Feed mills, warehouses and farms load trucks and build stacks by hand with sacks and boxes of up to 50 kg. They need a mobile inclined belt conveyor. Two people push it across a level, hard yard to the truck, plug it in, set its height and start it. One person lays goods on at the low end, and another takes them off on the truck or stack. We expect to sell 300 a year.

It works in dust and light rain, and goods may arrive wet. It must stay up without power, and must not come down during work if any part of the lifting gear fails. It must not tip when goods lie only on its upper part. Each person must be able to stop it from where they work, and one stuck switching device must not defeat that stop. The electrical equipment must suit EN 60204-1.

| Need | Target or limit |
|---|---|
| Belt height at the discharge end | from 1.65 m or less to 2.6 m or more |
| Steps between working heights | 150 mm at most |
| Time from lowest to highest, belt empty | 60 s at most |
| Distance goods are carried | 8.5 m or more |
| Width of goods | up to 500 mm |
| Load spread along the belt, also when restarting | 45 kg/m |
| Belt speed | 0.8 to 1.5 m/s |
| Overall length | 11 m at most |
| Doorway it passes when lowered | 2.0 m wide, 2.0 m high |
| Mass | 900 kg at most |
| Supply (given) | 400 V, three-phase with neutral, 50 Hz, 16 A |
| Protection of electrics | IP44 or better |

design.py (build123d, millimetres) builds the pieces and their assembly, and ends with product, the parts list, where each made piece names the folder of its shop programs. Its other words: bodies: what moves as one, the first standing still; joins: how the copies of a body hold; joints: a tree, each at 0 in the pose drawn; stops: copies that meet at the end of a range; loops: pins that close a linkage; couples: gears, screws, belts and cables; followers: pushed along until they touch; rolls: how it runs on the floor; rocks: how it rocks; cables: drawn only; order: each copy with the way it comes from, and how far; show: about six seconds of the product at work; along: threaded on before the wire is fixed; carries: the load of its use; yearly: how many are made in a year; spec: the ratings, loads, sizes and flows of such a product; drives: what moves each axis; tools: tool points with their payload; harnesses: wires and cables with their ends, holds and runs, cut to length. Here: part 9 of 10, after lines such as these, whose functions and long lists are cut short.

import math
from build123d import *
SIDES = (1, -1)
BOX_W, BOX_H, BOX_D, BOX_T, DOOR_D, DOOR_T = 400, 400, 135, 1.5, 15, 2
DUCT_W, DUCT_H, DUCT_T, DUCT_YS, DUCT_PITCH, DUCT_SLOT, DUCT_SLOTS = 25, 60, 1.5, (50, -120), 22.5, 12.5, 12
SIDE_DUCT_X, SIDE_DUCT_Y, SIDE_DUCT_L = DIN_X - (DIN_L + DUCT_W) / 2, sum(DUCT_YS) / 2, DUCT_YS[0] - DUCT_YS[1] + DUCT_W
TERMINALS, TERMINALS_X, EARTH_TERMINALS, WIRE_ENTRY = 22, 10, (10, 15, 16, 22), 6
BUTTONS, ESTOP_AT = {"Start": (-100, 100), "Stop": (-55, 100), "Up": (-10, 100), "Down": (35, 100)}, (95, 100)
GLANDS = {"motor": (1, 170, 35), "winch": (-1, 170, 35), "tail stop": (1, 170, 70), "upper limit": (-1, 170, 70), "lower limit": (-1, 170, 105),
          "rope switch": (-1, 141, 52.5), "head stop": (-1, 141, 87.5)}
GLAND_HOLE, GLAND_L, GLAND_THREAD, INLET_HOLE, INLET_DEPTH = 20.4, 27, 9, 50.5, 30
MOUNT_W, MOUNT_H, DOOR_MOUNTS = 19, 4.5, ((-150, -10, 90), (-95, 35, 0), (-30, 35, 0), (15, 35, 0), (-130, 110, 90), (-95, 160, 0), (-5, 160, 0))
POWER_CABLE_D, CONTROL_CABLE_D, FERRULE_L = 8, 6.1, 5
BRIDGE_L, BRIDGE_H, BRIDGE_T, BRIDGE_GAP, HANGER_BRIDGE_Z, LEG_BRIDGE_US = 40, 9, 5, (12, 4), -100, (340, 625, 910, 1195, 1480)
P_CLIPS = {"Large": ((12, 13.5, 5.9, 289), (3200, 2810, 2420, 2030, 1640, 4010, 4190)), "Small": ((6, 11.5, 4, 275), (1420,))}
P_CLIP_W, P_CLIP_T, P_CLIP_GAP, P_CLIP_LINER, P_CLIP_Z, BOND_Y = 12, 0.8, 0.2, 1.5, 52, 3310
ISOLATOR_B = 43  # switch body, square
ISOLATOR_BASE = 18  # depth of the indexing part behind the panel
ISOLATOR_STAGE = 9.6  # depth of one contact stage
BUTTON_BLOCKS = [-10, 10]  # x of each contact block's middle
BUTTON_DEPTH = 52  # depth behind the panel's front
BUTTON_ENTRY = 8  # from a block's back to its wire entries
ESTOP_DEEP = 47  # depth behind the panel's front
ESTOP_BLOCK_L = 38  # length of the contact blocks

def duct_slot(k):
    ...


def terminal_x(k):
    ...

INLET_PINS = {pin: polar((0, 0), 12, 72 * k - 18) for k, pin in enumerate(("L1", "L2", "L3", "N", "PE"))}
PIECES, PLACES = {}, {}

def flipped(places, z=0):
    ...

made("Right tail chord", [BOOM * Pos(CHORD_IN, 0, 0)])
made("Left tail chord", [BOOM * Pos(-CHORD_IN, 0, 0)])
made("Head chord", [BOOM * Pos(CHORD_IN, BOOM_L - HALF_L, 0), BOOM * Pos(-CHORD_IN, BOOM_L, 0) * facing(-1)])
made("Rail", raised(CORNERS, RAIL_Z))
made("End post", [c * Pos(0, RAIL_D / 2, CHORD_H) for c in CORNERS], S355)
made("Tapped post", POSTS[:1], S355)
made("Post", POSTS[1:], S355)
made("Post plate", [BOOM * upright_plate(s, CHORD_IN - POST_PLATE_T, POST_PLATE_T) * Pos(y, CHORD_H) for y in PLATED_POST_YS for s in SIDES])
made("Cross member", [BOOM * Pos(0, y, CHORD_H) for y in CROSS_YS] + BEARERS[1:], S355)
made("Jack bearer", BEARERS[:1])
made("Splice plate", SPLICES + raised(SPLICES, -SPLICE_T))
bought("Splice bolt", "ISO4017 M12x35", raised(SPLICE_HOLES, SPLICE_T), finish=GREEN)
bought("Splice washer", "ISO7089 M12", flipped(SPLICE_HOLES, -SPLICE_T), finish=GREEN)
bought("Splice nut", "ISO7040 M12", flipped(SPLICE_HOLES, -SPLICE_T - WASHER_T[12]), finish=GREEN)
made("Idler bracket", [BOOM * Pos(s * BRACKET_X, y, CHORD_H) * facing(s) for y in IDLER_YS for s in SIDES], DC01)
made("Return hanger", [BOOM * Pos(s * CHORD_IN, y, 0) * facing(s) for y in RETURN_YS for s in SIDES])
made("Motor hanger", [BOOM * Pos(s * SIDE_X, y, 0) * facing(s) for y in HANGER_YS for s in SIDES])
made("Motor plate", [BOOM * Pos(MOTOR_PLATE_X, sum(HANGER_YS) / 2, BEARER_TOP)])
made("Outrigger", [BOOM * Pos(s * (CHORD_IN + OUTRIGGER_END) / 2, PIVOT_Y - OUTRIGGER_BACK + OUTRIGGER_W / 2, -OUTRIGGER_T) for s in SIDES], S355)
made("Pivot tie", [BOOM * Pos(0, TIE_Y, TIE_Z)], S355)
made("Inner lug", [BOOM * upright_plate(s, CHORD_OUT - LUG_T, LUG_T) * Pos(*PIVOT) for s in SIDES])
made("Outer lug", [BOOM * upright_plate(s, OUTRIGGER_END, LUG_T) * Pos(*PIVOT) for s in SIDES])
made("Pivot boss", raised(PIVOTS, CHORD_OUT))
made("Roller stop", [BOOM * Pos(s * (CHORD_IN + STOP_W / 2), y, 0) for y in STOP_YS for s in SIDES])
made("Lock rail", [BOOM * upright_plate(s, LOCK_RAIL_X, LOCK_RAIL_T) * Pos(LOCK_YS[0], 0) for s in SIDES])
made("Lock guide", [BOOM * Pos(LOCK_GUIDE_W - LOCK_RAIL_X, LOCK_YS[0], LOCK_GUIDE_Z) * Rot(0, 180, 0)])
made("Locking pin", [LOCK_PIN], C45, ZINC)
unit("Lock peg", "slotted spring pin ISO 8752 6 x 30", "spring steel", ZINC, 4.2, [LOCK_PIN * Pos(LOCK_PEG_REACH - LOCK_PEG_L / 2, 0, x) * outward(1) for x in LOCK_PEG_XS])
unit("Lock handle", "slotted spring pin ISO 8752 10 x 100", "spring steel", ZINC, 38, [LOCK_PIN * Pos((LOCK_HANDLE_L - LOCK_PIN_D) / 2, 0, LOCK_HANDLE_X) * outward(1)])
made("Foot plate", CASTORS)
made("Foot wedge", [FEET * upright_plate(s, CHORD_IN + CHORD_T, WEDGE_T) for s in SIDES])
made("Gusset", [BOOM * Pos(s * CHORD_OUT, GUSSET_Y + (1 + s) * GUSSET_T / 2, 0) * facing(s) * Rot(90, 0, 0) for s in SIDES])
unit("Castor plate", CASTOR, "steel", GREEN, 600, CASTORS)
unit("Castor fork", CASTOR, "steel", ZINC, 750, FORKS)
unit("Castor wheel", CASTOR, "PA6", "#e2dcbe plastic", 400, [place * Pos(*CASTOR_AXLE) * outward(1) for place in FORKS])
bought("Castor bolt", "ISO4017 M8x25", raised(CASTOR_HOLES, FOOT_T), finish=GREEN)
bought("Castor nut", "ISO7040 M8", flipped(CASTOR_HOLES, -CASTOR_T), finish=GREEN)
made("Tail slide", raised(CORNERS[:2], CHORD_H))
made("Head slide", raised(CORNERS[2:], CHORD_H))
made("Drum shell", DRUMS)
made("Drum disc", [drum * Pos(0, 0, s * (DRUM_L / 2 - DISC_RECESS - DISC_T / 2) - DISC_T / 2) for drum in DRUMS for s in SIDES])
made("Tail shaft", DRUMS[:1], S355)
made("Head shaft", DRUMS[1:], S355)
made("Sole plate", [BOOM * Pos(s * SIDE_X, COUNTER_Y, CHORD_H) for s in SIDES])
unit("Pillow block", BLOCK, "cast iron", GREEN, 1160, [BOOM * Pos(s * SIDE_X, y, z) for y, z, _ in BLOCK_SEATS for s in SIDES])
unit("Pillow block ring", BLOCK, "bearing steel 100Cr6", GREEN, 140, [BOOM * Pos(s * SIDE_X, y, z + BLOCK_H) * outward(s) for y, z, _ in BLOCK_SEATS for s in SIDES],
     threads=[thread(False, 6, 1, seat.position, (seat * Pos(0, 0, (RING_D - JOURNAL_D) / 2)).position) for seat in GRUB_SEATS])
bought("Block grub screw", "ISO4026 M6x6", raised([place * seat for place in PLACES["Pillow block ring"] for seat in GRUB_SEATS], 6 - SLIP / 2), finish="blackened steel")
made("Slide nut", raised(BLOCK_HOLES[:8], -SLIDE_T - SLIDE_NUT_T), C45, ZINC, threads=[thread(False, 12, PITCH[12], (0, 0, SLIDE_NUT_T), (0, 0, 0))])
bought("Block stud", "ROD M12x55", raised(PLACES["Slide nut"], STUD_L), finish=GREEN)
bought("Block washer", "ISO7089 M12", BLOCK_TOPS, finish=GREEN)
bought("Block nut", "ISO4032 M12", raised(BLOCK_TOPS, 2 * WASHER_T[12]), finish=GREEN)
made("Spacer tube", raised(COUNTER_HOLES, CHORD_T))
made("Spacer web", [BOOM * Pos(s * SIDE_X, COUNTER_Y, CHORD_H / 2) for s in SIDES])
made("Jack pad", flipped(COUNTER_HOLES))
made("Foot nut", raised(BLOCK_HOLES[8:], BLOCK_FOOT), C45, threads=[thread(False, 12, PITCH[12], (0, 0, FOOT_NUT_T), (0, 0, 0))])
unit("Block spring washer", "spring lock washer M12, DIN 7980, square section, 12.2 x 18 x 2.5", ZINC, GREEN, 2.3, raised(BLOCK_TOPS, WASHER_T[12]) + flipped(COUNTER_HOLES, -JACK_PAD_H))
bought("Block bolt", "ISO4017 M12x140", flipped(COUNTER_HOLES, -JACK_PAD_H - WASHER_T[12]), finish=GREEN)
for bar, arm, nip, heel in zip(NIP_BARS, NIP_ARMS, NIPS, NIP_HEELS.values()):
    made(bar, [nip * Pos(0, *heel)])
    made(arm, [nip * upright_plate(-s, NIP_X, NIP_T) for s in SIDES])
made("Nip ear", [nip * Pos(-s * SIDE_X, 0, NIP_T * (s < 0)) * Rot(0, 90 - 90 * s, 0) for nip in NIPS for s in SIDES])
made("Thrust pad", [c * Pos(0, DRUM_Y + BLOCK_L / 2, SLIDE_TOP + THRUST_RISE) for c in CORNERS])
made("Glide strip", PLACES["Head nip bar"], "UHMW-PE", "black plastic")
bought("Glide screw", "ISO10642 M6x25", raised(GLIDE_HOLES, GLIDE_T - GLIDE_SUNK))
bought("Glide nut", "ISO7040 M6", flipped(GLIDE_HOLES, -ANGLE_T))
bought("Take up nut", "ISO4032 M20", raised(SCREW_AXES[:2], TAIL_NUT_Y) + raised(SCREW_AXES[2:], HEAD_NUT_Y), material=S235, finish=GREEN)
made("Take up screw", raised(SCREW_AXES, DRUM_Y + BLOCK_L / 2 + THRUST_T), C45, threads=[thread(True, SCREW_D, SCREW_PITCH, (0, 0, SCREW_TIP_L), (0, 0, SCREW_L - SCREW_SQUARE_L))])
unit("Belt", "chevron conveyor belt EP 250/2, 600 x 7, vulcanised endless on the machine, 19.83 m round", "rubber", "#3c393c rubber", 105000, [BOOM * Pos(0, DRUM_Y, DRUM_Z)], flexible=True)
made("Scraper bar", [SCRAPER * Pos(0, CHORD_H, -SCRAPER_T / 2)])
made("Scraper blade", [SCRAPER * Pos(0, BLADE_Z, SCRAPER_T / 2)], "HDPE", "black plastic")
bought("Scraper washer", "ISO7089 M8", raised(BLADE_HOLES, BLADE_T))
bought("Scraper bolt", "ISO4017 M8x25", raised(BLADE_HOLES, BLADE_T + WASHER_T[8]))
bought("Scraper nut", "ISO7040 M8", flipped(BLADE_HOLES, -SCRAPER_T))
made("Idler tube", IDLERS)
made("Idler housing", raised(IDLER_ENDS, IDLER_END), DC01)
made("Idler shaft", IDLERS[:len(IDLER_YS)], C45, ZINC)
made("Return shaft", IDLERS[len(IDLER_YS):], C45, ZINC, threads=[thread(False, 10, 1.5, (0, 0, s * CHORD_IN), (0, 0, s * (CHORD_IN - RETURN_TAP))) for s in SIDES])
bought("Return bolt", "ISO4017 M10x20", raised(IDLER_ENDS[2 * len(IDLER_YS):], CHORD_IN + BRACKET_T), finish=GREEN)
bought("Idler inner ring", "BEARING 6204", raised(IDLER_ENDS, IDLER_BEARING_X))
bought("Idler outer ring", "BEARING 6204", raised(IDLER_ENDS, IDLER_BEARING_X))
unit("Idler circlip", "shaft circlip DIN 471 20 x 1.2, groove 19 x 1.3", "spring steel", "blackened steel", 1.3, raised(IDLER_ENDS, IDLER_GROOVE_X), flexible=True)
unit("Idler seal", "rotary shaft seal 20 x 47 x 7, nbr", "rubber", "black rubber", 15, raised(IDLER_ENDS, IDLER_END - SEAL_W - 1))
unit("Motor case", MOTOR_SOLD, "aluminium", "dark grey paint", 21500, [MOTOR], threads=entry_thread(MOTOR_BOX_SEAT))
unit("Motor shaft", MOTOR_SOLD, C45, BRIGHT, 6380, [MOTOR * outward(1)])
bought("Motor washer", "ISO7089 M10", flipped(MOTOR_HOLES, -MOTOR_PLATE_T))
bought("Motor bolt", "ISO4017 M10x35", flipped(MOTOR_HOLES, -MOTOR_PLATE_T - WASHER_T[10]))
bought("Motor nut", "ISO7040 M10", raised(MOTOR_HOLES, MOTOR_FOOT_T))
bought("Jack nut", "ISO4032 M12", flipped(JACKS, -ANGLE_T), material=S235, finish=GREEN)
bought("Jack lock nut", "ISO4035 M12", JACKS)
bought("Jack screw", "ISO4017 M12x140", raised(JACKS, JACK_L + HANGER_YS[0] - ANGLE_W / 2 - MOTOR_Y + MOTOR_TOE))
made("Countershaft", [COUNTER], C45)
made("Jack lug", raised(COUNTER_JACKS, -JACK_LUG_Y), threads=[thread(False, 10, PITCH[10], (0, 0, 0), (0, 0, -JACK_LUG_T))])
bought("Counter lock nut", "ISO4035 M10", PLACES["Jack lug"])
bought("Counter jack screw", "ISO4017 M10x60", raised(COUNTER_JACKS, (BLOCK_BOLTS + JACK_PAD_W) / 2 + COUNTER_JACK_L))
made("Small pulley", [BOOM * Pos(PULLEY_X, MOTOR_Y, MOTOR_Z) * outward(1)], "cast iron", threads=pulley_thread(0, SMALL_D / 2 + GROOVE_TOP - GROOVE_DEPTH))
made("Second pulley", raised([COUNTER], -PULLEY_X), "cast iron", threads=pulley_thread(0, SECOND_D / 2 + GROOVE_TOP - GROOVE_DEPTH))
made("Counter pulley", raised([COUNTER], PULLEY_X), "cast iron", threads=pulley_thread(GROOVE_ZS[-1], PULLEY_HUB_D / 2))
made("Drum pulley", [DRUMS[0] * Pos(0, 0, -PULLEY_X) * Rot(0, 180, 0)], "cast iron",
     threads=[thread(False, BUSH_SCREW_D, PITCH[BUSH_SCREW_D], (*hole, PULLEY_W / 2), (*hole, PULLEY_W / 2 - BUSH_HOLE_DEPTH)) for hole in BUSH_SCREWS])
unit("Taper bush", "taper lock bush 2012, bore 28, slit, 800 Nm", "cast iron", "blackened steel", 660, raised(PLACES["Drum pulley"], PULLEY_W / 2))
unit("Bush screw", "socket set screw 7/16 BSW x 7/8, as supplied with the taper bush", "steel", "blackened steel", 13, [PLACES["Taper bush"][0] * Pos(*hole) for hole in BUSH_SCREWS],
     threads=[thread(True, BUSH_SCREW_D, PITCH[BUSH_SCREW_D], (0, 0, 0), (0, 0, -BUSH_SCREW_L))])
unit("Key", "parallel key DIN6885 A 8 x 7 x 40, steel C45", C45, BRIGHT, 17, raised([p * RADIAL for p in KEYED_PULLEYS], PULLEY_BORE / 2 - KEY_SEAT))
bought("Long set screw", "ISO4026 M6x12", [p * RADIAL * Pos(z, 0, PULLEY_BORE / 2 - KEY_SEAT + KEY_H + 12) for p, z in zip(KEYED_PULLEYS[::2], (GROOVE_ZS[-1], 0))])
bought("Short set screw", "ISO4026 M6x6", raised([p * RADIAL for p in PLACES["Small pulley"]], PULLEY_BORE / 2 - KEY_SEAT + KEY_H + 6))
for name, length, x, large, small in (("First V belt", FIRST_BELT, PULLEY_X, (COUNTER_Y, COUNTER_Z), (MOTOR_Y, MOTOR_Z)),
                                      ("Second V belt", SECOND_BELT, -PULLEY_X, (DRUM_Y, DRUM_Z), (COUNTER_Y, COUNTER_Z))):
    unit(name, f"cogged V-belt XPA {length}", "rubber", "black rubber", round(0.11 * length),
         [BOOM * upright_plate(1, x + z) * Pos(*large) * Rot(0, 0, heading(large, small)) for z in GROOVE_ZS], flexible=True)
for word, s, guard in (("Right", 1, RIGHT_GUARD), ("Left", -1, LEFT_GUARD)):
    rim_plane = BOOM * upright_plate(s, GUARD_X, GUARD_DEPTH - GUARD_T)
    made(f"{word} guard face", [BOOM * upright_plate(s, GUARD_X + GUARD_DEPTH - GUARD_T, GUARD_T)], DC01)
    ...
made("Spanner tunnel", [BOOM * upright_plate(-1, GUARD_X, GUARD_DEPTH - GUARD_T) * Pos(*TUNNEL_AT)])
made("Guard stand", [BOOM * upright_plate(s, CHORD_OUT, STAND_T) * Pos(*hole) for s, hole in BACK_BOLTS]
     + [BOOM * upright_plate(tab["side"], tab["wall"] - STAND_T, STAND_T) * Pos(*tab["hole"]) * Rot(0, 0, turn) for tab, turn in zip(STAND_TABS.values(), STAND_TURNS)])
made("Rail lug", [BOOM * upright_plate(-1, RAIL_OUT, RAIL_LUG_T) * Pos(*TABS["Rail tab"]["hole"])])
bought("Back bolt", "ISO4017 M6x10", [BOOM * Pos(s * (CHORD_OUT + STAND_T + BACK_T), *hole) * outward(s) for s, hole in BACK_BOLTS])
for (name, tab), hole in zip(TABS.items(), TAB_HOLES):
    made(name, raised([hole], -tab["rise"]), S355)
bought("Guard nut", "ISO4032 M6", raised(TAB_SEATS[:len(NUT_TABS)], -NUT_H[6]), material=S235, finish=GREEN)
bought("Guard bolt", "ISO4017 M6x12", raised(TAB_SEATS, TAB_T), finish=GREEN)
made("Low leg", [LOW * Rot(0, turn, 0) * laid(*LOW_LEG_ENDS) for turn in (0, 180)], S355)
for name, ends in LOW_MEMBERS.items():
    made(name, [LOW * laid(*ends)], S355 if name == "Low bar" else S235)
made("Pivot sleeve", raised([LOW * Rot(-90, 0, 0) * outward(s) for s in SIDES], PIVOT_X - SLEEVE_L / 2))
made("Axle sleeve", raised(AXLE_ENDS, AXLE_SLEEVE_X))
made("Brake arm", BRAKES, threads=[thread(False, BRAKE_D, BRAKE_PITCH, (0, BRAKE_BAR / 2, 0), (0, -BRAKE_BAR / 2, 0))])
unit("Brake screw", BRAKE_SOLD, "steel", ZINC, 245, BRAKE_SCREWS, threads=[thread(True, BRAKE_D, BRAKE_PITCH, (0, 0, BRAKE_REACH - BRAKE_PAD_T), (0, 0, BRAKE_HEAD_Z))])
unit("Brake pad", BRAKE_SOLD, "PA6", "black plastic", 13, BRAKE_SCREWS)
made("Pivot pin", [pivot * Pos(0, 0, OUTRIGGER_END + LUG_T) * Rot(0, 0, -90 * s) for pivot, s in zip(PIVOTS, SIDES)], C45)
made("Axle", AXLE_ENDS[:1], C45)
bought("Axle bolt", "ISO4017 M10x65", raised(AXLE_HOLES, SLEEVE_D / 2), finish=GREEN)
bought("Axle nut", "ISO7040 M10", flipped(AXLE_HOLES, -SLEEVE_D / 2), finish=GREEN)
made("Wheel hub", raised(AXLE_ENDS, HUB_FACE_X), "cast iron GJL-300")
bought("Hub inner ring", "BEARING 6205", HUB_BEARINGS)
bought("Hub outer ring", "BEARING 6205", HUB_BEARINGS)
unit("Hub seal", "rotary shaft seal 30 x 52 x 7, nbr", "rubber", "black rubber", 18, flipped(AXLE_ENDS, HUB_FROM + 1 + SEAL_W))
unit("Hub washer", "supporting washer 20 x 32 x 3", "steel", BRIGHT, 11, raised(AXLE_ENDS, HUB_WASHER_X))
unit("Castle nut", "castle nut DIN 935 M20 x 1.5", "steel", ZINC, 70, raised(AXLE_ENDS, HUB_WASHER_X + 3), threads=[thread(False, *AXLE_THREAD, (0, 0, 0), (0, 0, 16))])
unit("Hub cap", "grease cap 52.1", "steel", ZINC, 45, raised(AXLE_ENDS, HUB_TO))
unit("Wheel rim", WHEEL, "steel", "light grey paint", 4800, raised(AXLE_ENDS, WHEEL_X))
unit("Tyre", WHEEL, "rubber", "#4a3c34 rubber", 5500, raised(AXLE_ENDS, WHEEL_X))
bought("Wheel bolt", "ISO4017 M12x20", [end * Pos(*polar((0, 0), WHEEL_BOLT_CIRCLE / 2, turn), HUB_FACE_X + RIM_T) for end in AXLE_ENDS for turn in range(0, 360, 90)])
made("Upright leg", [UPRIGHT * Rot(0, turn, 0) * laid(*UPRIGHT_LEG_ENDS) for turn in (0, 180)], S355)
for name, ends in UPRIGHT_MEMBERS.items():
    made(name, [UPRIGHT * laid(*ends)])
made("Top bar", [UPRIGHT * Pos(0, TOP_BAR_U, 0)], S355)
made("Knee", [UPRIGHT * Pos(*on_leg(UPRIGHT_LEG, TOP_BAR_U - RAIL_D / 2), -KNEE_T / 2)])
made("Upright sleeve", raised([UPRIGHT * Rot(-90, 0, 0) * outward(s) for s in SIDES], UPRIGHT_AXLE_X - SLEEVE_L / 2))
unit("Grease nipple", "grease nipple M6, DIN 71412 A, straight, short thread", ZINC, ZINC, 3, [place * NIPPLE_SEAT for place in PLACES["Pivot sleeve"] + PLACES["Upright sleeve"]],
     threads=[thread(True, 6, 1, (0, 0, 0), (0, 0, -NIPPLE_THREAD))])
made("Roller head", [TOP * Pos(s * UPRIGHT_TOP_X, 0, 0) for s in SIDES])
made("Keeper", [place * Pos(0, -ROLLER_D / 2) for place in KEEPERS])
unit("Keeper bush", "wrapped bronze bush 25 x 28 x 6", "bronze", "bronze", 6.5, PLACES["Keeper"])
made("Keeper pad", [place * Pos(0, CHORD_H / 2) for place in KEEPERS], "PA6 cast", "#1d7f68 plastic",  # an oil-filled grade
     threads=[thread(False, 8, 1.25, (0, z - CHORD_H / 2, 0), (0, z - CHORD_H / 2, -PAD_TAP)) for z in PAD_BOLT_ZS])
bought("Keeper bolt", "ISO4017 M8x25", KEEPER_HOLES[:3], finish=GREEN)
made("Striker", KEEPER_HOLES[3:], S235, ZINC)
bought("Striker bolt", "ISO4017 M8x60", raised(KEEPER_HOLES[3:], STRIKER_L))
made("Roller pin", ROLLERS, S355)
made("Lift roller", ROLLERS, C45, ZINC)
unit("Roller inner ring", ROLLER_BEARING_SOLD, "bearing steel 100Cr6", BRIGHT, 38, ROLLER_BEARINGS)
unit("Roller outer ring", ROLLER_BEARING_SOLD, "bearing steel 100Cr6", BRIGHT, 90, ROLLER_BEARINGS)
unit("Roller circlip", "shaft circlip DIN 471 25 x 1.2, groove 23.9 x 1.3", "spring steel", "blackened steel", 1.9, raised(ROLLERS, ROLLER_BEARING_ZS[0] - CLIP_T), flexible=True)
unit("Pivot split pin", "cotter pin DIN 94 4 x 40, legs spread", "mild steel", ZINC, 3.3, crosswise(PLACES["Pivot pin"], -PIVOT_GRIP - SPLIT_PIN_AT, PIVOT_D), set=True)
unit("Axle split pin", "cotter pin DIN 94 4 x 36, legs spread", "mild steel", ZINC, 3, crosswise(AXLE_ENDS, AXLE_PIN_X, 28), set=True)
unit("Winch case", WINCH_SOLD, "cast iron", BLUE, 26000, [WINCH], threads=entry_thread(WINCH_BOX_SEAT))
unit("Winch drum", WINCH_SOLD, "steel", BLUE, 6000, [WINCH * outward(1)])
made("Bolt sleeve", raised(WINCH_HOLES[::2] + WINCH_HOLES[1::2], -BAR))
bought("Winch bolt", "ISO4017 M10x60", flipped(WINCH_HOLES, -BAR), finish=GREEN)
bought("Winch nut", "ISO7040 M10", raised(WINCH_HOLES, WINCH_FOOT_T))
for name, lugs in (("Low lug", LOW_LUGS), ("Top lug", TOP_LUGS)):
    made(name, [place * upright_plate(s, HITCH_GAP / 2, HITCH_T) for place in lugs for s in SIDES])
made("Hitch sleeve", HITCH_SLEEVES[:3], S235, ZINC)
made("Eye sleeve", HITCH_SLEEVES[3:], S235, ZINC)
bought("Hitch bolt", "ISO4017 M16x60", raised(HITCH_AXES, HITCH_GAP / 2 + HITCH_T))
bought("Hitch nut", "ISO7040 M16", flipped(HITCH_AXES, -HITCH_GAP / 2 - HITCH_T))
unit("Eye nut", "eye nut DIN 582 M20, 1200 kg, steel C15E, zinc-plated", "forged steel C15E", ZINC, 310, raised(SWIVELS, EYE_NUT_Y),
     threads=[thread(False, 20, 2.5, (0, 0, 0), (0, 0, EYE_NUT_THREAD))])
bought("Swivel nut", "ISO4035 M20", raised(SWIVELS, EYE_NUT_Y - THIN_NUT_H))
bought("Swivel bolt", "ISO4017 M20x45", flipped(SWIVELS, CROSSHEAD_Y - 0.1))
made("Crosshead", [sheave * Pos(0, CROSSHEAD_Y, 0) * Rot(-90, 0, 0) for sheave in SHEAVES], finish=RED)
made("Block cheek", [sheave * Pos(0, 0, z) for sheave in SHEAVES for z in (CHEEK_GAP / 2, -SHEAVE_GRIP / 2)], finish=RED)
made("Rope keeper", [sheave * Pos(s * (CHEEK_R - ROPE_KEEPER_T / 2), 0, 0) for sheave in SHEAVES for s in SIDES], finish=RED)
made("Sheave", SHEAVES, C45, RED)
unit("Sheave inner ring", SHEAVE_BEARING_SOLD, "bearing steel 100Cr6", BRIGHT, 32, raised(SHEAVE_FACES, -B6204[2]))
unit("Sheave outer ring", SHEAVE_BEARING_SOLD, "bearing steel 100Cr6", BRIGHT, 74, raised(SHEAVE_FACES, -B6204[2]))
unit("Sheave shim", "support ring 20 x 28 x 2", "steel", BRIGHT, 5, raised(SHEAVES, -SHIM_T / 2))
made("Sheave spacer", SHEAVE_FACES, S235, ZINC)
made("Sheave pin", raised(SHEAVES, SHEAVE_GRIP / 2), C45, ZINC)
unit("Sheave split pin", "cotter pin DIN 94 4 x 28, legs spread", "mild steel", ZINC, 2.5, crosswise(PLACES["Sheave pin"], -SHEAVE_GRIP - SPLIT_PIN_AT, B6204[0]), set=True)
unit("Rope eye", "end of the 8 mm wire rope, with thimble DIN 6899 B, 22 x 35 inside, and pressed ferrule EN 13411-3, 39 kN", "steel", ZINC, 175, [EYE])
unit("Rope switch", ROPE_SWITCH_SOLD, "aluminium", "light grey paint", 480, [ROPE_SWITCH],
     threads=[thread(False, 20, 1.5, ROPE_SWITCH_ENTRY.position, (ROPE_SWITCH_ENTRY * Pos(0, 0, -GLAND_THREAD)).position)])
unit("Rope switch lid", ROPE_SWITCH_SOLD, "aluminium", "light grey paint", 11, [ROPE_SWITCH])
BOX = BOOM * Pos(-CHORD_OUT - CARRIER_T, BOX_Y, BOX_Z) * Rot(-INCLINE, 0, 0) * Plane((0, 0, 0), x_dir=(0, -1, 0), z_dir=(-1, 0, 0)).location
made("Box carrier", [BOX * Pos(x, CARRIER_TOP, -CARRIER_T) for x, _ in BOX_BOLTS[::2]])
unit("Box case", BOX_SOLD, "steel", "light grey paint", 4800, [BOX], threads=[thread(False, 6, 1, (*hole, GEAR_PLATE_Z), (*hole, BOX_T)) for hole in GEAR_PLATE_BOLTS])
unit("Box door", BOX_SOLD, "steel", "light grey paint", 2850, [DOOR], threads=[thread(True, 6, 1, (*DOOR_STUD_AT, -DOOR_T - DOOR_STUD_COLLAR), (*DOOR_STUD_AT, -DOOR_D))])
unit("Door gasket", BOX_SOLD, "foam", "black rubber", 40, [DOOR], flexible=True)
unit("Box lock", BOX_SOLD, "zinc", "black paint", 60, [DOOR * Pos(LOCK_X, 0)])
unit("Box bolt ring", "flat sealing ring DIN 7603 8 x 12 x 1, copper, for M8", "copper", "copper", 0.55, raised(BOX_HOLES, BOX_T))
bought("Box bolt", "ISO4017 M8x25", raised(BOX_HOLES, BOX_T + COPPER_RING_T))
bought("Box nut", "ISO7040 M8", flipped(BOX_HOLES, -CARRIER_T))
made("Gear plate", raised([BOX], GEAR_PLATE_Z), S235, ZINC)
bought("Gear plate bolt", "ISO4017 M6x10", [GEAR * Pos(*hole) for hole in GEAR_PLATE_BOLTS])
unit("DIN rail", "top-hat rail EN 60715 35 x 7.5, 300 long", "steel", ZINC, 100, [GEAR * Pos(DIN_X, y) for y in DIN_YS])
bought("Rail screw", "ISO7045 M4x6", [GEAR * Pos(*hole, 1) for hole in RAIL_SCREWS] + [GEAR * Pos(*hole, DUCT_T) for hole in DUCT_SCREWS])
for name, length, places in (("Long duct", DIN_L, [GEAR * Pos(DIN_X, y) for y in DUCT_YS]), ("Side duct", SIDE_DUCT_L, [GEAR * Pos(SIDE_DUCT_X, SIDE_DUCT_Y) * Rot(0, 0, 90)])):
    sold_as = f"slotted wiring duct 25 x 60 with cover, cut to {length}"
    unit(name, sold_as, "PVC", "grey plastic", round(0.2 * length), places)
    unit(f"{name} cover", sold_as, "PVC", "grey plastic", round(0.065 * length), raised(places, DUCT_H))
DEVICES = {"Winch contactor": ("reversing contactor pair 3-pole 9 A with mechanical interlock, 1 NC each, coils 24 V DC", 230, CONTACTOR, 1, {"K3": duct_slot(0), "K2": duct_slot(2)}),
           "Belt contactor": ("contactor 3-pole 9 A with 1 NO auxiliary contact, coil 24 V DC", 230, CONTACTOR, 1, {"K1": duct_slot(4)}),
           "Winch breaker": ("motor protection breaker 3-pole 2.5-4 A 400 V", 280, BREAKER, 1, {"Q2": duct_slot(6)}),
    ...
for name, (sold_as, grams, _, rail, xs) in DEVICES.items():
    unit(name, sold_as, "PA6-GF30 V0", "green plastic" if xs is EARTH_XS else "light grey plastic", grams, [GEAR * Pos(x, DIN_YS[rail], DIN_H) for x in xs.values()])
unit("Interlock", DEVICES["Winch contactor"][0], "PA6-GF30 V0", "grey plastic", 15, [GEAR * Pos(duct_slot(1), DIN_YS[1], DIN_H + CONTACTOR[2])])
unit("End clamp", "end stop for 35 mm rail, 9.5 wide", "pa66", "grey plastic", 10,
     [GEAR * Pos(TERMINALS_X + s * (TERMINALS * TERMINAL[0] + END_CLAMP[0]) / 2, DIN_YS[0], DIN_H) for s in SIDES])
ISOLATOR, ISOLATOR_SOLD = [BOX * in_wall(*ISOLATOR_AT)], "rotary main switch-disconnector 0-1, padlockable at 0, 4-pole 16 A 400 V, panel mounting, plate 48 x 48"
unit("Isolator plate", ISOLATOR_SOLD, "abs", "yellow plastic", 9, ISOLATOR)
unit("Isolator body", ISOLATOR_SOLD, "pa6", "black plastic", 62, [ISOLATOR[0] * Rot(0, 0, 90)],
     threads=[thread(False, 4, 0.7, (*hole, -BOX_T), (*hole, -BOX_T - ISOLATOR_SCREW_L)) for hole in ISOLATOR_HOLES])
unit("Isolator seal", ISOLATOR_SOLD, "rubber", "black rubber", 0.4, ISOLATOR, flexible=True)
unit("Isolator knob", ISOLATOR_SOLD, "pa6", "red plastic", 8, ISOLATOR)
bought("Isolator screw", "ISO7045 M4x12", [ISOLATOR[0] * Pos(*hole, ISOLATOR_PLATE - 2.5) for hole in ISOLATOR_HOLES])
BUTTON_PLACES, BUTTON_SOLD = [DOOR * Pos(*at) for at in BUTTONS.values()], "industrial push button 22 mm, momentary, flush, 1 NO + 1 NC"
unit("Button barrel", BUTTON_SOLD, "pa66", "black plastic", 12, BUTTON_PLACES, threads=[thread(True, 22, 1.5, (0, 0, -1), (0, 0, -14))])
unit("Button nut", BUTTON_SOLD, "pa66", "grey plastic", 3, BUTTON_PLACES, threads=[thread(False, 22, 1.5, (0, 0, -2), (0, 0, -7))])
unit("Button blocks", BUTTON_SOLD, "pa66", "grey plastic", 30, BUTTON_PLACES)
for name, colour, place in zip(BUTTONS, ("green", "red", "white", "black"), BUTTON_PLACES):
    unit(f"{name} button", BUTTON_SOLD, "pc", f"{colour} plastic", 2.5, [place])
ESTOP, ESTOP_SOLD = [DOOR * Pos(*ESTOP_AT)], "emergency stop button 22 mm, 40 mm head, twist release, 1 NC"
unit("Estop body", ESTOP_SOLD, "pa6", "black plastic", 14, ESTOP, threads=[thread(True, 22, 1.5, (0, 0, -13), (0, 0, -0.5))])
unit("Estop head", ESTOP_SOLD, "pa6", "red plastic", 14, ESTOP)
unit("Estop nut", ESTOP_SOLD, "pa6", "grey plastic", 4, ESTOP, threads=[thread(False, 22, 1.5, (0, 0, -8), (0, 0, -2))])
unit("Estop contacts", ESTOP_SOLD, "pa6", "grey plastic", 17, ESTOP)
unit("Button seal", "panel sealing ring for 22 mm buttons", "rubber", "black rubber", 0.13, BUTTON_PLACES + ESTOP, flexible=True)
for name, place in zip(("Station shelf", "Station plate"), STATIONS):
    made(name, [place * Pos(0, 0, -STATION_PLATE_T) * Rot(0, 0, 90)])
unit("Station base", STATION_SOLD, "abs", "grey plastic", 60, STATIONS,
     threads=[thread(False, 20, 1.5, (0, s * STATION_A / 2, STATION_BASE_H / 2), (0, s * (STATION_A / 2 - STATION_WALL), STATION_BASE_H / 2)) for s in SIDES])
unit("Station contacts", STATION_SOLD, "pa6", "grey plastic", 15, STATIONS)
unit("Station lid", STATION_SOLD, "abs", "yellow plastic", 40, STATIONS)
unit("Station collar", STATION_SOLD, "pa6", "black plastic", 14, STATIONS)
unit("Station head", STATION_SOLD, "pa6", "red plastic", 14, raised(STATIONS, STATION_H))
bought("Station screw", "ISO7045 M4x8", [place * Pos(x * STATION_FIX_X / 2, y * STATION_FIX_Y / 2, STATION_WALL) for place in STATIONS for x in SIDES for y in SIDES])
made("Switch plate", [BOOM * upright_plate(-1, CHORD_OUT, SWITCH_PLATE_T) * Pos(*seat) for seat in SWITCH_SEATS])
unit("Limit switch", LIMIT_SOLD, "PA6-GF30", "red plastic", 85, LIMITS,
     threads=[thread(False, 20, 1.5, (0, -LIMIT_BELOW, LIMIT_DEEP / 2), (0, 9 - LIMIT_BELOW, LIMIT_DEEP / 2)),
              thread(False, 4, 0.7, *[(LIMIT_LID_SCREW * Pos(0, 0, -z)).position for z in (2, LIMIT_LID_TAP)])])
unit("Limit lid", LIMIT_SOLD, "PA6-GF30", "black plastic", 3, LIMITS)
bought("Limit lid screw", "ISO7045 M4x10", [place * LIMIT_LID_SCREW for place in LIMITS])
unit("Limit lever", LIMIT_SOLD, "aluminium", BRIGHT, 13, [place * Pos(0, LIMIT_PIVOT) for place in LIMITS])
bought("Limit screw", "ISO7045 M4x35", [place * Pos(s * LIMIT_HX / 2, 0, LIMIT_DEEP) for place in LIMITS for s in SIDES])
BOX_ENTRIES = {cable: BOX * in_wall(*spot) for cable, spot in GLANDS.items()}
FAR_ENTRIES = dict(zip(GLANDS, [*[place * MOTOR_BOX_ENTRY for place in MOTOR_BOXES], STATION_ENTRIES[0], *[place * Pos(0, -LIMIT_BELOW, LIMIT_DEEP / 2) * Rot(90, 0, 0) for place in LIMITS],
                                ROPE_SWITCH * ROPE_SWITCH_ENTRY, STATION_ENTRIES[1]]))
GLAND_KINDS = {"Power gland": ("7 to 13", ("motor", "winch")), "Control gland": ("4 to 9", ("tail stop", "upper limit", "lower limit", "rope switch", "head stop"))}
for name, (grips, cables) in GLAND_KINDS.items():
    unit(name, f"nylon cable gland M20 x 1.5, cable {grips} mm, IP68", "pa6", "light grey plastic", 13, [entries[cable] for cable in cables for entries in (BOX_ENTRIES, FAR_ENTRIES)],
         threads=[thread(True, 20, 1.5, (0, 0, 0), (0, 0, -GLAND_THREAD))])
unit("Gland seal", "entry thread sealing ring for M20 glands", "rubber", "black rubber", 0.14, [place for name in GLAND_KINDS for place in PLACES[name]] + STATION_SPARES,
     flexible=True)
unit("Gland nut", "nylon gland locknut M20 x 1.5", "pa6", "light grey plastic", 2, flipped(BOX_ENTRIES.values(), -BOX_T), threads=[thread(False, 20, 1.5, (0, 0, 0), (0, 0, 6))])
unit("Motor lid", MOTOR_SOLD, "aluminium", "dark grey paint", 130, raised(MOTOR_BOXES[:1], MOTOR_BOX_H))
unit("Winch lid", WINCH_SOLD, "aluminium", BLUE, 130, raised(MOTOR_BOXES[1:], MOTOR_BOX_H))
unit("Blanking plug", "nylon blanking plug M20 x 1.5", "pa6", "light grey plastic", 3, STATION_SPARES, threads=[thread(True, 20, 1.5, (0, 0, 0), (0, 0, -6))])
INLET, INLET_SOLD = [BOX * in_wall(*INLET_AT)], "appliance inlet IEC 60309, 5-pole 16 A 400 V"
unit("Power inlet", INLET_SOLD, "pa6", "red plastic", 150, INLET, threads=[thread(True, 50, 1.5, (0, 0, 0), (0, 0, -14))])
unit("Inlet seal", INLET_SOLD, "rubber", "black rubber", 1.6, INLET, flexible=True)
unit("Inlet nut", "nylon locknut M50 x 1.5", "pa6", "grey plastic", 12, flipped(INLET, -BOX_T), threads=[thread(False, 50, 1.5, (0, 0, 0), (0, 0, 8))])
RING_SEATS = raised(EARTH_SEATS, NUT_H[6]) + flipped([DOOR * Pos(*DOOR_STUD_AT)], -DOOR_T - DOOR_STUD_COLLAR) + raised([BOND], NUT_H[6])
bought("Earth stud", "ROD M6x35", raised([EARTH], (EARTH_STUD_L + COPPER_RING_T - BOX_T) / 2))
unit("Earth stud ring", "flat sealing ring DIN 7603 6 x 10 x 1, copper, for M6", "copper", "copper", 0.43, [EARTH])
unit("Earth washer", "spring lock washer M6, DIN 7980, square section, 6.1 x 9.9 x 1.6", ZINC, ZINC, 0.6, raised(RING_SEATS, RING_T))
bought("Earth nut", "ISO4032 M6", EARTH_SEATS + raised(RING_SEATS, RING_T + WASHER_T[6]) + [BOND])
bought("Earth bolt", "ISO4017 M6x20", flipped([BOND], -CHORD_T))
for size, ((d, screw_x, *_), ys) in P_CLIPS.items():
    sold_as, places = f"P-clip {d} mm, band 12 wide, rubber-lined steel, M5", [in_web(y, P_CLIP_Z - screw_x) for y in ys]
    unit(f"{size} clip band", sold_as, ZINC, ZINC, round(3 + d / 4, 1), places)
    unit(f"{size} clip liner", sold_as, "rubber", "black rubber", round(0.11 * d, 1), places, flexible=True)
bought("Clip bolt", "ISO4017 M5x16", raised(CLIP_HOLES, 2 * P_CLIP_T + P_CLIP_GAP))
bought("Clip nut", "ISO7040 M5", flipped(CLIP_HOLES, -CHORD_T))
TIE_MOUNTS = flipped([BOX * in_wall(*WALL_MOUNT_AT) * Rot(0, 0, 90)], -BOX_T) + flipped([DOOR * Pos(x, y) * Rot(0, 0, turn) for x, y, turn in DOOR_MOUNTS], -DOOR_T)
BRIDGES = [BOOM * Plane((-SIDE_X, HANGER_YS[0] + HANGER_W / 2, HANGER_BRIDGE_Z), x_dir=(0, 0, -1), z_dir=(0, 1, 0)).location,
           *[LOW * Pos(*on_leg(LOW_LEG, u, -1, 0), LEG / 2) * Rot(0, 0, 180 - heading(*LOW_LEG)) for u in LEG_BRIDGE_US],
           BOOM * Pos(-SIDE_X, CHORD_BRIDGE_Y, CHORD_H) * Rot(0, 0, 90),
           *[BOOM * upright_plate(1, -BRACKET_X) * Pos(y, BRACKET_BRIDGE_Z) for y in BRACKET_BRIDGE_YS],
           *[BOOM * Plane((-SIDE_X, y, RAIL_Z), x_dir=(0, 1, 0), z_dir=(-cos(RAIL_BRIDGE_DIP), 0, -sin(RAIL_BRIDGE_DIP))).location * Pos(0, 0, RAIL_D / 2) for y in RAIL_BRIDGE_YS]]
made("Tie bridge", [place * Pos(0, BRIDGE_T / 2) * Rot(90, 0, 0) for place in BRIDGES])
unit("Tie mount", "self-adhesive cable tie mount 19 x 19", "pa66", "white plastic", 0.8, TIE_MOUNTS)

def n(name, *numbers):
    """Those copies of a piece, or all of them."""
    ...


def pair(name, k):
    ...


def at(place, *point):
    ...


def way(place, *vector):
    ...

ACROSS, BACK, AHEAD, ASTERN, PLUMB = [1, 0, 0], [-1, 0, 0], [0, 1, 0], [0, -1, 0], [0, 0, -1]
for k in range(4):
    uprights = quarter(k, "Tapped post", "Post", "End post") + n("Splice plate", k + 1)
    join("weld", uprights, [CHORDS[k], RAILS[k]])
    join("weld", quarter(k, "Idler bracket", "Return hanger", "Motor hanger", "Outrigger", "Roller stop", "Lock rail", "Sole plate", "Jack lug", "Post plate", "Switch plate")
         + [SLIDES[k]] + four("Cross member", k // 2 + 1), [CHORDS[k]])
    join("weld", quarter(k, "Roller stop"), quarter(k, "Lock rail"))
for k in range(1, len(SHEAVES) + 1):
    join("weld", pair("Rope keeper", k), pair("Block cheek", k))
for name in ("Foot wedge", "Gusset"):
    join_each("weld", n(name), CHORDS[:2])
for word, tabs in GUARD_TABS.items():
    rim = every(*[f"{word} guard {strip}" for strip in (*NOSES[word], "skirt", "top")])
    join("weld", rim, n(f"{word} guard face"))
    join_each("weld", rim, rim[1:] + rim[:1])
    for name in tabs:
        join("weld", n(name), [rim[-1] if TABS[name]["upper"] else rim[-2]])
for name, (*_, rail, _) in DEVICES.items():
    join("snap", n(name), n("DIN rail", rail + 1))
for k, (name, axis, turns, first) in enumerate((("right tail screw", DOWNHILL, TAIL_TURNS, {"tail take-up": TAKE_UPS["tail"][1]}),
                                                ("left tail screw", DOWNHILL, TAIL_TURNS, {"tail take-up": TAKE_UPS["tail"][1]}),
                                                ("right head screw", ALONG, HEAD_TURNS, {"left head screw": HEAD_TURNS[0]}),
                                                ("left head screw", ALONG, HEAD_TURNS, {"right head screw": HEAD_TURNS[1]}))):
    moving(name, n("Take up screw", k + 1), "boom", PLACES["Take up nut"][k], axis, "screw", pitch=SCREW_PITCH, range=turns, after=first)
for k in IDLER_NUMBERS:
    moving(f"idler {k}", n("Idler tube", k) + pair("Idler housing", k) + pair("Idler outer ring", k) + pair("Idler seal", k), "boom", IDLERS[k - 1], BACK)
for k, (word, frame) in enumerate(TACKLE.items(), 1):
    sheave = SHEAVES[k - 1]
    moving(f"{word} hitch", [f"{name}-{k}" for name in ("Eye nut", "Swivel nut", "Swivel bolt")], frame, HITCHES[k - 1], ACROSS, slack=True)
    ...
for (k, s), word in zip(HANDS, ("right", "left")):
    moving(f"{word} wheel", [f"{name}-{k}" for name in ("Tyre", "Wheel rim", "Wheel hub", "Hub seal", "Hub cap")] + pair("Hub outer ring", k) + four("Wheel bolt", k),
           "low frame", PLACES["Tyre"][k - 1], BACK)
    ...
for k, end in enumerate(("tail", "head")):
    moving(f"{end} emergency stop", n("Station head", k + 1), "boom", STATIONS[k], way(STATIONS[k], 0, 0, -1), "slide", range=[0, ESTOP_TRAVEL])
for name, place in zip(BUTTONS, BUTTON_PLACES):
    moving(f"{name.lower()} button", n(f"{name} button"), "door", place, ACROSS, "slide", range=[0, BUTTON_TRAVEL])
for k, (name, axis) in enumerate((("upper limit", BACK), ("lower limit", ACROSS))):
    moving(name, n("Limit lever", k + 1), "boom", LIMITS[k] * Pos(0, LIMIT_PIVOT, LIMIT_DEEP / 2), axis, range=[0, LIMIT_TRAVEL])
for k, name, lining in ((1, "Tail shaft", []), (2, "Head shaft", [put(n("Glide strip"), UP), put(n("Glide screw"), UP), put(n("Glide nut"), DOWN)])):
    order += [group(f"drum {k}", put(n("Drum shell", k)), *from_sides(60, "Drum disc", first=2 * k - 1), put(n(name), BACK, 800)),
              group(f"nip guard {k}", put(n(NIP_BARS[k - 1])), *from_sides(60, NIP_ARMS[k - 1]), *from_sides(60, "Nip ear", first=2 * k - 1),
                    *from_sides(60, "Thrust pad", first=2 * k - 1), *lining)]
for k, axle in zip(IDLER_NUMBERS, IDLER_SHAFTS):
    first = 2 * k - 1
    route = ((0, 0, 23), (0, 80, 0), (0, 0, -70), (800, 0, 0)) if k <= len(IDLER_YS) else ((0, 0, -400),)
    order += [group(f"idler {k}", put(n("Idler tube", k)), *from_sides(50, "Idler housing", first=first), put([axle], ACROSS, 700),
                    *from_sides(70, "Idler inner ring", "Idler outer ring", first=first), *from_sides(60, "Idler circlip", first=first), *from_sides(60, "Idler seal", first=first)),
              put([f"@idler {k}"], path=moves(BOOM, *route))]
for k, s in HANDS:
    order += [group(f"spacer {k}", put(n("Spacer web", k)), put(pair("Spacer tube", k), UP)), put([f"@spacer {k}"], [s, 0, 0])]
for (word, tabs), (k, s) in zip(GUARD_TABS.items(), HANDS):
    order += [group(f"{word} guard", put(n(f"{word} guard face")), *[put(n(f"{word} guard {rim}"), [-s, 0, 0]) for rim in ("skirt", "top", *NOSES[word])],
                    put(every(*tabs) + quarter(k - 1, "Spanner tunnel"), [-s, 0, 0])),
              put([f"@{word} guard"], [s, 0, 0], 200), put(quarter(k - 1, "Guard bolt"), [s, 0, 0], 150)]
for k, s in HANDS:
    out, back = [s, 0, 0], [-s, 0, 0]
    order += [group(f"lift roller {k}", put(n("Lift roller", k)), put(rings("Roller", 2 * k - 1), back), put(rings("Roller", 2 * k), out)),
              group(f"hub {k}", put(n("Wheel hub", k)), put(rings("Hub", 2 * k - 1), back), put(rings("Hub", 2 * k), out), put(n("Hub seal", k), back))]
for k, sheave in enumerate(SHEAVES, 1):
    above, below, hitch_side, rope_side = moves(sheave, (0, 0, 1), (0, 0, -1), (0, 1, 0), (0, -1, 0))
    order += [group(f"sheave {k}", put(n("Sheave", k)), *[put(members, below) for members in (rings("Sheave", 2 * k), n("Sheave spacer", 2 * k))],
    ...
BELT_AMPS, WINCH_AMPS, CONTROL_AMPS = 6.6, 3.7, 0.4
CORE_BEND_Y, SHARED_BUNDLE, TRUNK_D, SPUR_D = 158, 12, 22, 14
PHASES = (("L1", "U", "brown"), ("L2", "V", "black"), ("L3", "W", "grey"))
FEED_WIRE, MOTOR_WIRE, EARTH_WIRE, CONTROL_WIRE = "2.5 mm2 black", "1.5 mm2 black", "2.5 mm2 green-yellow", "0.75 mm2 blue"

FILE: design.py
class Harness:
    def __init__(self, name, after):
        self.entry = {"name": name, "after": after, "ends": {}, "holds": {}, "runs": [], "wires": [], "cables": []}

    def ferrules(self, key, on, face, pins):
        """Terminals at (x, y) on a face whose z is the way out."""
        middle = [sum(values) / len(pins) for values in zip(*pins.values())]
        self.entry["ends"][key] = {"on": on, "by": "ferrule", "at": at(face, *middle), "out": way(face, 0, 0, 1), "pins": {pin: at(face, *spot) for pin, spot in pins.items()}}

    def ring(self, key, on, seat, out):
        self.entry["ends"][key] = {"on": on, "by": "ring M6", "at": at(seat), "out": out, "row": way(seat, 0, 0, 1)}

    def hold(self, key, frame, point, along, **holder):
        self.entry["holds"][key] = {**holder, "at": at(frame, *point), "along": way(frame, *along)}

    def run(self, frame, *via, **words):
        self.entry["runs"].append({"via": [at(frame, *item) if isinstance(item, tuple) else item for item in via], **words})

    def straight(self, *keys):
        """Those ends and holds with the straight lengths between them."""
        spots = [(self.entry["holds"] | self.entry["ends"])[key] for key in keys]
        lengths = [round(math.dist(a["at"], b["at"]) - FERRULE_L * (b.get("by") == "ferrule"), 1) for a, b in zip(spots, spots[1:])]
        return [item for step in zip(keys, lengths) for item in step] + [keys[-1]]

    def wire(self, net, size, amps, *pins):
        """From each pin to the next."""
        self.entry["wires"] += [[net, a, b, size, amps] for a, b in zip(pins, pins[1:])]

    def clips(self, size, *numbers):
        (d, *_), ys = P_CLIPS[size]
        for k in numbers:
            self.hold(f"clip {ys[k - 1]}", PLACES[f"{size} clip liner"][k - 1], (0, 0, d / 2 + P_CLIP_LINER + P_CLIP_T), (0, 1, 0), by=f"{size} clip liner-{k}")
        return self.straight(*[f"clip {ys[k - 1]}" for k in numbers])

    def bridges(self, *numbers, bundle=POWER_CABLE_D, **words):
        for k in numbers:
            self.hold(f"bridge {k}", BRIDGES[k - 1], (0, 0, BRIDGE_H + bundle / 2), (1, 0, 0), tie=f"Tie bridge-{k}", **words)
        return self.straight(*[f"bridge {k}" for k in numbers])

    def ties(self, bearer, frame, y, top, xs):
        for x in xs:
            self.hold(f"tie {x}", frame, (x, y, top + POWER_CABLE_D / 2), (1, 0, 0), tie=bearer)
        return self.straight(*[f"tie {x}" for x in xs])

    def field_cable(self, name, mm2, on, face, pins, first_terminal, cores, body="boom"):
        """The jacket runs from behind the box's gland to behind the unit's; at both ends the cores go on to their terminals."""
        side, y, z = GLANDS[name]
        gland, k = next((gland, cables.index(name)) for gland, (_, cables) in GLAND_KINDS.items() if name in cables)
        numbers = range(first_terminal, first_terminal + len(cores))
        x = terminal_x(sum(numbers) / len(cores))
        for key, entries, copy in zip(("box gland", "gland"), (BOX_ENTRIES, FAR_ENTRIES), pair(gland, k + 1)):
            self.hold(f"{name} {key}", entries[name], (0, 0, (GLAND_L - GLAND_THREAD) / 2), (0, 0, 1), by=copy)
        self.entry["ends"][f"{name} jacket"] = {"by": "strip", "at": at(BOX, x + 50 * side, y, z), "along": way(BOX, -side, 0, 0)}
        self.entry["ends"][name] = {"by": "strip", "at": at(FAR_ENTRIES[name], 0, 0, -GLAND_THREAD - 1), "along": way(FAR_ENTRIES[name], 0, 0, -1), "body": body}
        self.run(BOX, *self.straight(f"{name} jacket", f"{name} box gland"))
        self.run(BOX, *self.straight(f"{name} gland", name))
        self.entry["cables"].append({"kind": f"{len(cores)}x{mm2} cable", "from": f"{name} jacket", "to": name,
                                     "cores": [[net, pin, pin, colour, amps] for pin, (net, colour, amps) in zip(pins, cores)]})
        for (pin, spot), number, (net, colour, amps) in zip(pins.items(), numbers, cores):
            self.ferrules(f"X{number}", *device_side(f"X{number}", 1, "2"))
            self.run(BOX, f"X{number}", 0, (terminal_x(number), max(y, CORE_BEND_Y), z), f"{name} jacket", dressed=True)
            self.wire(net, f"{mm2} mm2 {colour}", amps, f"{name} jacket.{pin}", f"X{number}.2")
            self.ferrules(f"{name} {pin}", on, face, {pin: spot})
            self.run(BOX, f"{name} {pin}", 0, name, dressed=True)
            self.wire(net, f"{mm2} mm2 {colour}", amps, f"{name}.{pin}", f"{name} {pin}.{pin}")


TAGS = {tag: (copy, place, body) for name, (_, _, body, _, xs) in DEVICES.items() for tag, copy, place in zip(xs, n(name), PLACES[name])}

def device_side(tag, side, *pins):
    """The copy, its upper (1) or lower (-1) face at the height of the wire entries, and the poles from left to right."""
    copy, place, (width, height, _, _, shoulder, poles) = TAGS[tag]
    face = place * Pos(0, side * height / 2, shoulder - WIRE_ENTRY) * Rot(-90 * side, 0, 0)
    return copy, face, {pin: (width * ((k + 0.5) / poles - 0.5), 0) for k, pin in enumerate(pins)}


# The panel: each row of terminals is wired through the nearest slot of a duct
panel = Harness("Panel", "Clip bolt-1")
LOOM_Z = 50
POLES = {"K3": ("1 3 5 21 A1", "2 4 6 22 A2"), "K2": ("1 3 5 21 A1", "2 4 6 22 A2"), "K1": ("1 3 5 13 A1", "2 4 6 14 A2"),
         "Q2": ("1 3 5", "2 4 6"), "Q1": ("1 3 5", "2 4 6"), "Q1A": ("13", "14"), "F1": ("1", "2"), "G1": ("L N", "P M")}
DROPS = [(f"{tag} {word}", device_side(tag, side, *pins.split()), duct_number, slot)
         for (tag, rows), slot in zip(POLES.items(), (0, 2, 4, 6, 8, 9, 10, 11)) for word, side, duct_number, pins in zip(("in", "out"), SIDES, (1, 2), rows)]
for key, row, duct_number, slot in DROPS:
    panel.ferrules(key, *row)
    inside = (duct_slot(slot), DUCT_YS[duct_number - 1], LOOM_Z)
    if key == "G1 out":  # the lower duct's loom starts here
        panel.run(BOX, key, 0, inside, f"duct 2 slot {slot - 1}", dressed=True)
    else:
        panel.hold(f"duct {duct_number} slot {slot}", BOX, inside, (1, 0, 0))
        panel.run(BOX, key, 0, f"duct {duct_number} slot {slot}", dressed=True)
for k in (*range(1, 10), *range(11, TERMINALS + 1)):  # up to four share a slot; X10 needs no wire on this side
    slot = 3 + k // 4
    panel.ferrules(f"X{k}", *device_side(f"X{k}", -1, "1"))
    entry = [(0.7 * duct_slot(slot) + 0.3 * terminal_x(k), DUCT_YS[0] + DUCT_W / 2, LOOM_Z - 5), (duct_slot(slot), DUCT_YS[0], LOOM_Z)]
    panel.run(BOX, f"X{k}", 0, *entry[:1 + slot % 2], f"duct 1 slot {slot + slot % 2}", dressed=True)  # the loom branches at the even slots
for key, side, pins in (("V1", -1, "A K"), ("K4 in", 1, "L1 L2 L3"), ("K4 out", -1, "11 14")):
    panel.ferrules(key, *device_side(key[:2], side, *pins.split()))
for word, side, row in zip(("in", "out"), SIDES, POLES["K1"]):  # K0 has the same poles; its coil's wires go their own way
    copy, face, pins = device_side("K0", side, *row.split())
    *lines, _, coil = pins
    panel.ferrules(f"K0 {word}", copy, face, {pin: pins[pin] for pin in lines})
    panel.ferrules(f"K0 {coil}", copy, face, {coil: pins[coil]})
for key, slot in (("V1", 2), ("K4 out", 8), ("K0 out", 10), ("K0 A2", 11)):
    panel.run(BOX, key, 0, f"duct 1 slot {slot}", dressed=True)
for key in ("K4 in", "K0 in", "K0 A1"):
    panel.entry["ends"][key]["after"] = "Interlock-1"  # on the bench, before the plate goes into the box
panel.run(BOX, "K4 in", 0, (duct_slot(9), 170, 59.5), (113.5, 160, 66.5), "K0 in", 0, (113.5, 160, 66.5), (113.5, 162, 95), (171, 165, 95), "Q0 out", dressed=True)
panel.run(BOX, "K0 A1", 0, (140.5, 157, 66.5), (171, 157, LOOM_Z), (171, DUCT_YS[0], LOOM_Z), "duct 1 slot 11", dressed=True)
for k in (1, 2):
    branches = [key for slot in range(DUCT_SLOTS) if (key := f"duct {k} slot {slot}") in panel.entry["holds"]]
    panel.run(BOX, *panel.straight(*branches), **{"in": f"Long duct-{k}"})
panel.hold("side duct", BOX, (SIDE_DUCT_X, DUCT_YS[1] + DUCT_W, LOOM_Z), (0, 1, 0))
for k, y in enumerate(DUCT_YS, 1):
    panel.run(BOX, f"duct {k} slot 0", 0, (SIDE_DUCT_X, y, LOOM_Z), "side duct", **{"in": "Side duct-1"})
panel.ferrules("inlet", "Power inlet-1", *flipped(INLET, -INLET_DEPTH), {pin: (x, -y) for pin, (x, y) in INLET_PINS.items()})
for key, s in (("Q0 out", 1), ("Q0 in", -1)):
    panel.ferrules(key, "Isolator body-1", ISOLATOR[0] * Pos(0, s * ISOLATOR_B / 2, -BOX_T - ISOLATOR_BASE - ISOLATOR_STAGE) * Rot(-90 * s, 0, 0),
                   dict(zip(INLET_PINS, [(a * ISOLATOR_B / 4, s * b * ISOLATOR_STAGE / 2) for a in SIDES for b in SIDES])))
panel.ring("stud", "Earth stud-1", RING_SEATS[1], ACROSS)
panel.run(BOX, "inlet", 0, (140, -60, 95), (140, 40, 95), (171, 65, 95), "Q0 in", dressed=True)
panel.run(BOX, "Q0 out", 0, (171, 162, 95), (171, 160, LOOM_Z), (171, DUCT_YS[0], LOOM_Z), "duct 1 slot 11", dressed=True)
panel.run(BOX, "inlet", 0, (140, -60, 95), (165, -15, 88), (175, 0, 50), (190, 25, 50), "stud", dressed=True)
panel.run(BOX, "stud", 0, (190, 25, 55), (182, 50, LOOM_Z), "duct 1 slot 11", dressed=True)

# The loom rises along the hinge, so that opening the door twists it
for k, place in enumerate(TIE_MOUNTS, 1):
    panel.hold(f"tie {k}", place, (0, 0, MOUNT_H + 4), (1, 0, 0), tie=f"Tie mount-{k}", **({"after": "@door"} if k > 1 else {}))
CONTACTS = {name.lower(): (copy, place * Pos(BUTTON_BLOCKS[name != "Stop"], 0, BUTTON_ENTRY - BUTTON_DEPTH)) for name, copy, place in zip(BUTTONS, n("Button blocks"), BUTTON_PLACES)}
CONTACTS["estop"] = ("Estop contacts-1", ESTOP[0] * Pos(0, 0, BUTTON_ENTRY - ESTOP_DEEP))
for name in ("up", "down"):
    CONTACTS[f"{name} break"] = (CONTACTS[name][0], CONTACTS[name][1] * Pos(BUTTON_BLOCKS[0] - BUTTON_BLOCKS[1], 0))
up_link, down_link = Harness("Up link", "Button blocks-1"), Harness("Down link", "Button blocks-1")
ON_DOOR = {key: harness for harness, keys in ((up_link, ("down break foot", "up top")), (down_link, ("up break foot", "down top"))) for key in keys}
for name, (copy, place) in CONTACTS.items():
    for word, s in (("top", 1), ("foot", -1)):
        ON_DOOR.get(f"{name} {word}", panel).ferrules(f"{name} {word}", copy, place * Pos(0, s * ESTOP_BLOCK_L / 2, 0) * Rot(-90 * s, 0, 0), {"1": (0, 0)})
panel.ring("door stud", "Box door-1", RING_SEATS[2], PLUMB)
panel.run(BOX, "side duct", 0, (SIDE_DUCT_X, -150, LOOM_Z), (-170, -175, 85), (-190, -160, 105), "tie 1", dressed=True)
panel.run(BOX, "tie 1", 180, (-150, -70, 105), "tie 2", cover="spiral")
panel.run(BOX, "tie 2", 80, *panel.straight("tie 3", "tie 4", "tie 5"), 105, "estop foot")
panel.run(BOX, "tie 2", 125, "tie 6", 72, *panel.straight("tie 7", "tie 8"), 125, "estop top")
for tie, length, key in ((2, 112, "door stud"), (2, 120, "start foot"), (3, 70, "stop foot"), (4, 70, "up foot"), (5, 70, "down foot"),
                         (6, 80, "start top"), (7, 66, "stop top"), (8, 62, "up break top"), (8, 66, "down break top")):
    panel.run(BOX, f"tie {tie}", length, key)
up_link.run(BOX, "down break foot", 0, (25, 66, 90), (0, 134, 90), "up top", dressed=True)
down_link.run(BOX, "up break foot", 0, (-20, 66, 84), (45, 134, 84), "down top", dressed=True)

for k, (line, phase, _) in enumerate(PHASES):
    upper, lower = 2 * k + 1, 2 * k + 2
    panel.wire(line, FEED_WIRE, BELT_AMPS + WINCH_AMPS, f"inlet.{line}", f"Q0 in.{line}")
    panel.wire(f"1{line}", FEED_WIRE, BELT_AMPS + WINCH_AMPS, f"Q0 out.{line}", f"K0 in.{upper}")
    panel.wire(f"1{line}", MOTOR_WIRE, CONTROL_AMPS, f"K0 in.{upper}", f"K4 in.{line}")
    panel.wire(f"5{line}", FEED_WIRE, BELT_AMPS + WINCH_AMPS, f"K0 out.{lower}", f"Q1 in.{upper}")
    panel.wire(f"5{line}", FEED_WIRE, WINCH_AMPS, f"Q1 in.{upper}", f"Q2 in.{upper}")
    panel.wire(f"2{line}", MOTOR_WIRE, BELT_AMPS, f"Q1 out.{lower}", f"K1 in.{upper}")
    panel.wire(f"BELT {phase}", MOTOR_WIRE, BELT_AMPS, f"K1 out.{lower}", f"X{19 + k}.1")
    panel.wire(f"3{line}", MOTOR_WIRE, WINCH_AMPS, f"Q2 out.{lower}", f"K2 in.{upper}", f"K3 in.{6 - upper}")  # K3 swaps two phases
    panel.wire(f"WINCH {phase}", MOTOR_WIRE, WINCH_AMPS, f"K2 out.{lower}", f"K3 out.{lower}", f"X{7 + k}.1")
panel.wire("N", "2.5 mm2 light blue", CONTROL_AMPS, "inlet.N", "Q0 in.N")
panel.wire("1N", "2.5 mm2 light blue", CONTROL_AMPS, "Q0 out.N", "G1 in.N")
panel.wire("1L1", FEED_WIRE, CONTROL_AMPS, "Q0 out.L1", "F1 in.1")
panel.wire("4L1", MOTOR_WIRE, CONTROL_AMPS, "F1 out.2", "G1 in.L")
panel.wire("PE", EARTH_WIRE, 0, "inlet.PE", "stud.1", "X22.1")  # the rail joins the four earth terminals
panel.wire("PE", EARTH_WIRE, 0, "X16.1", "door stud.1")
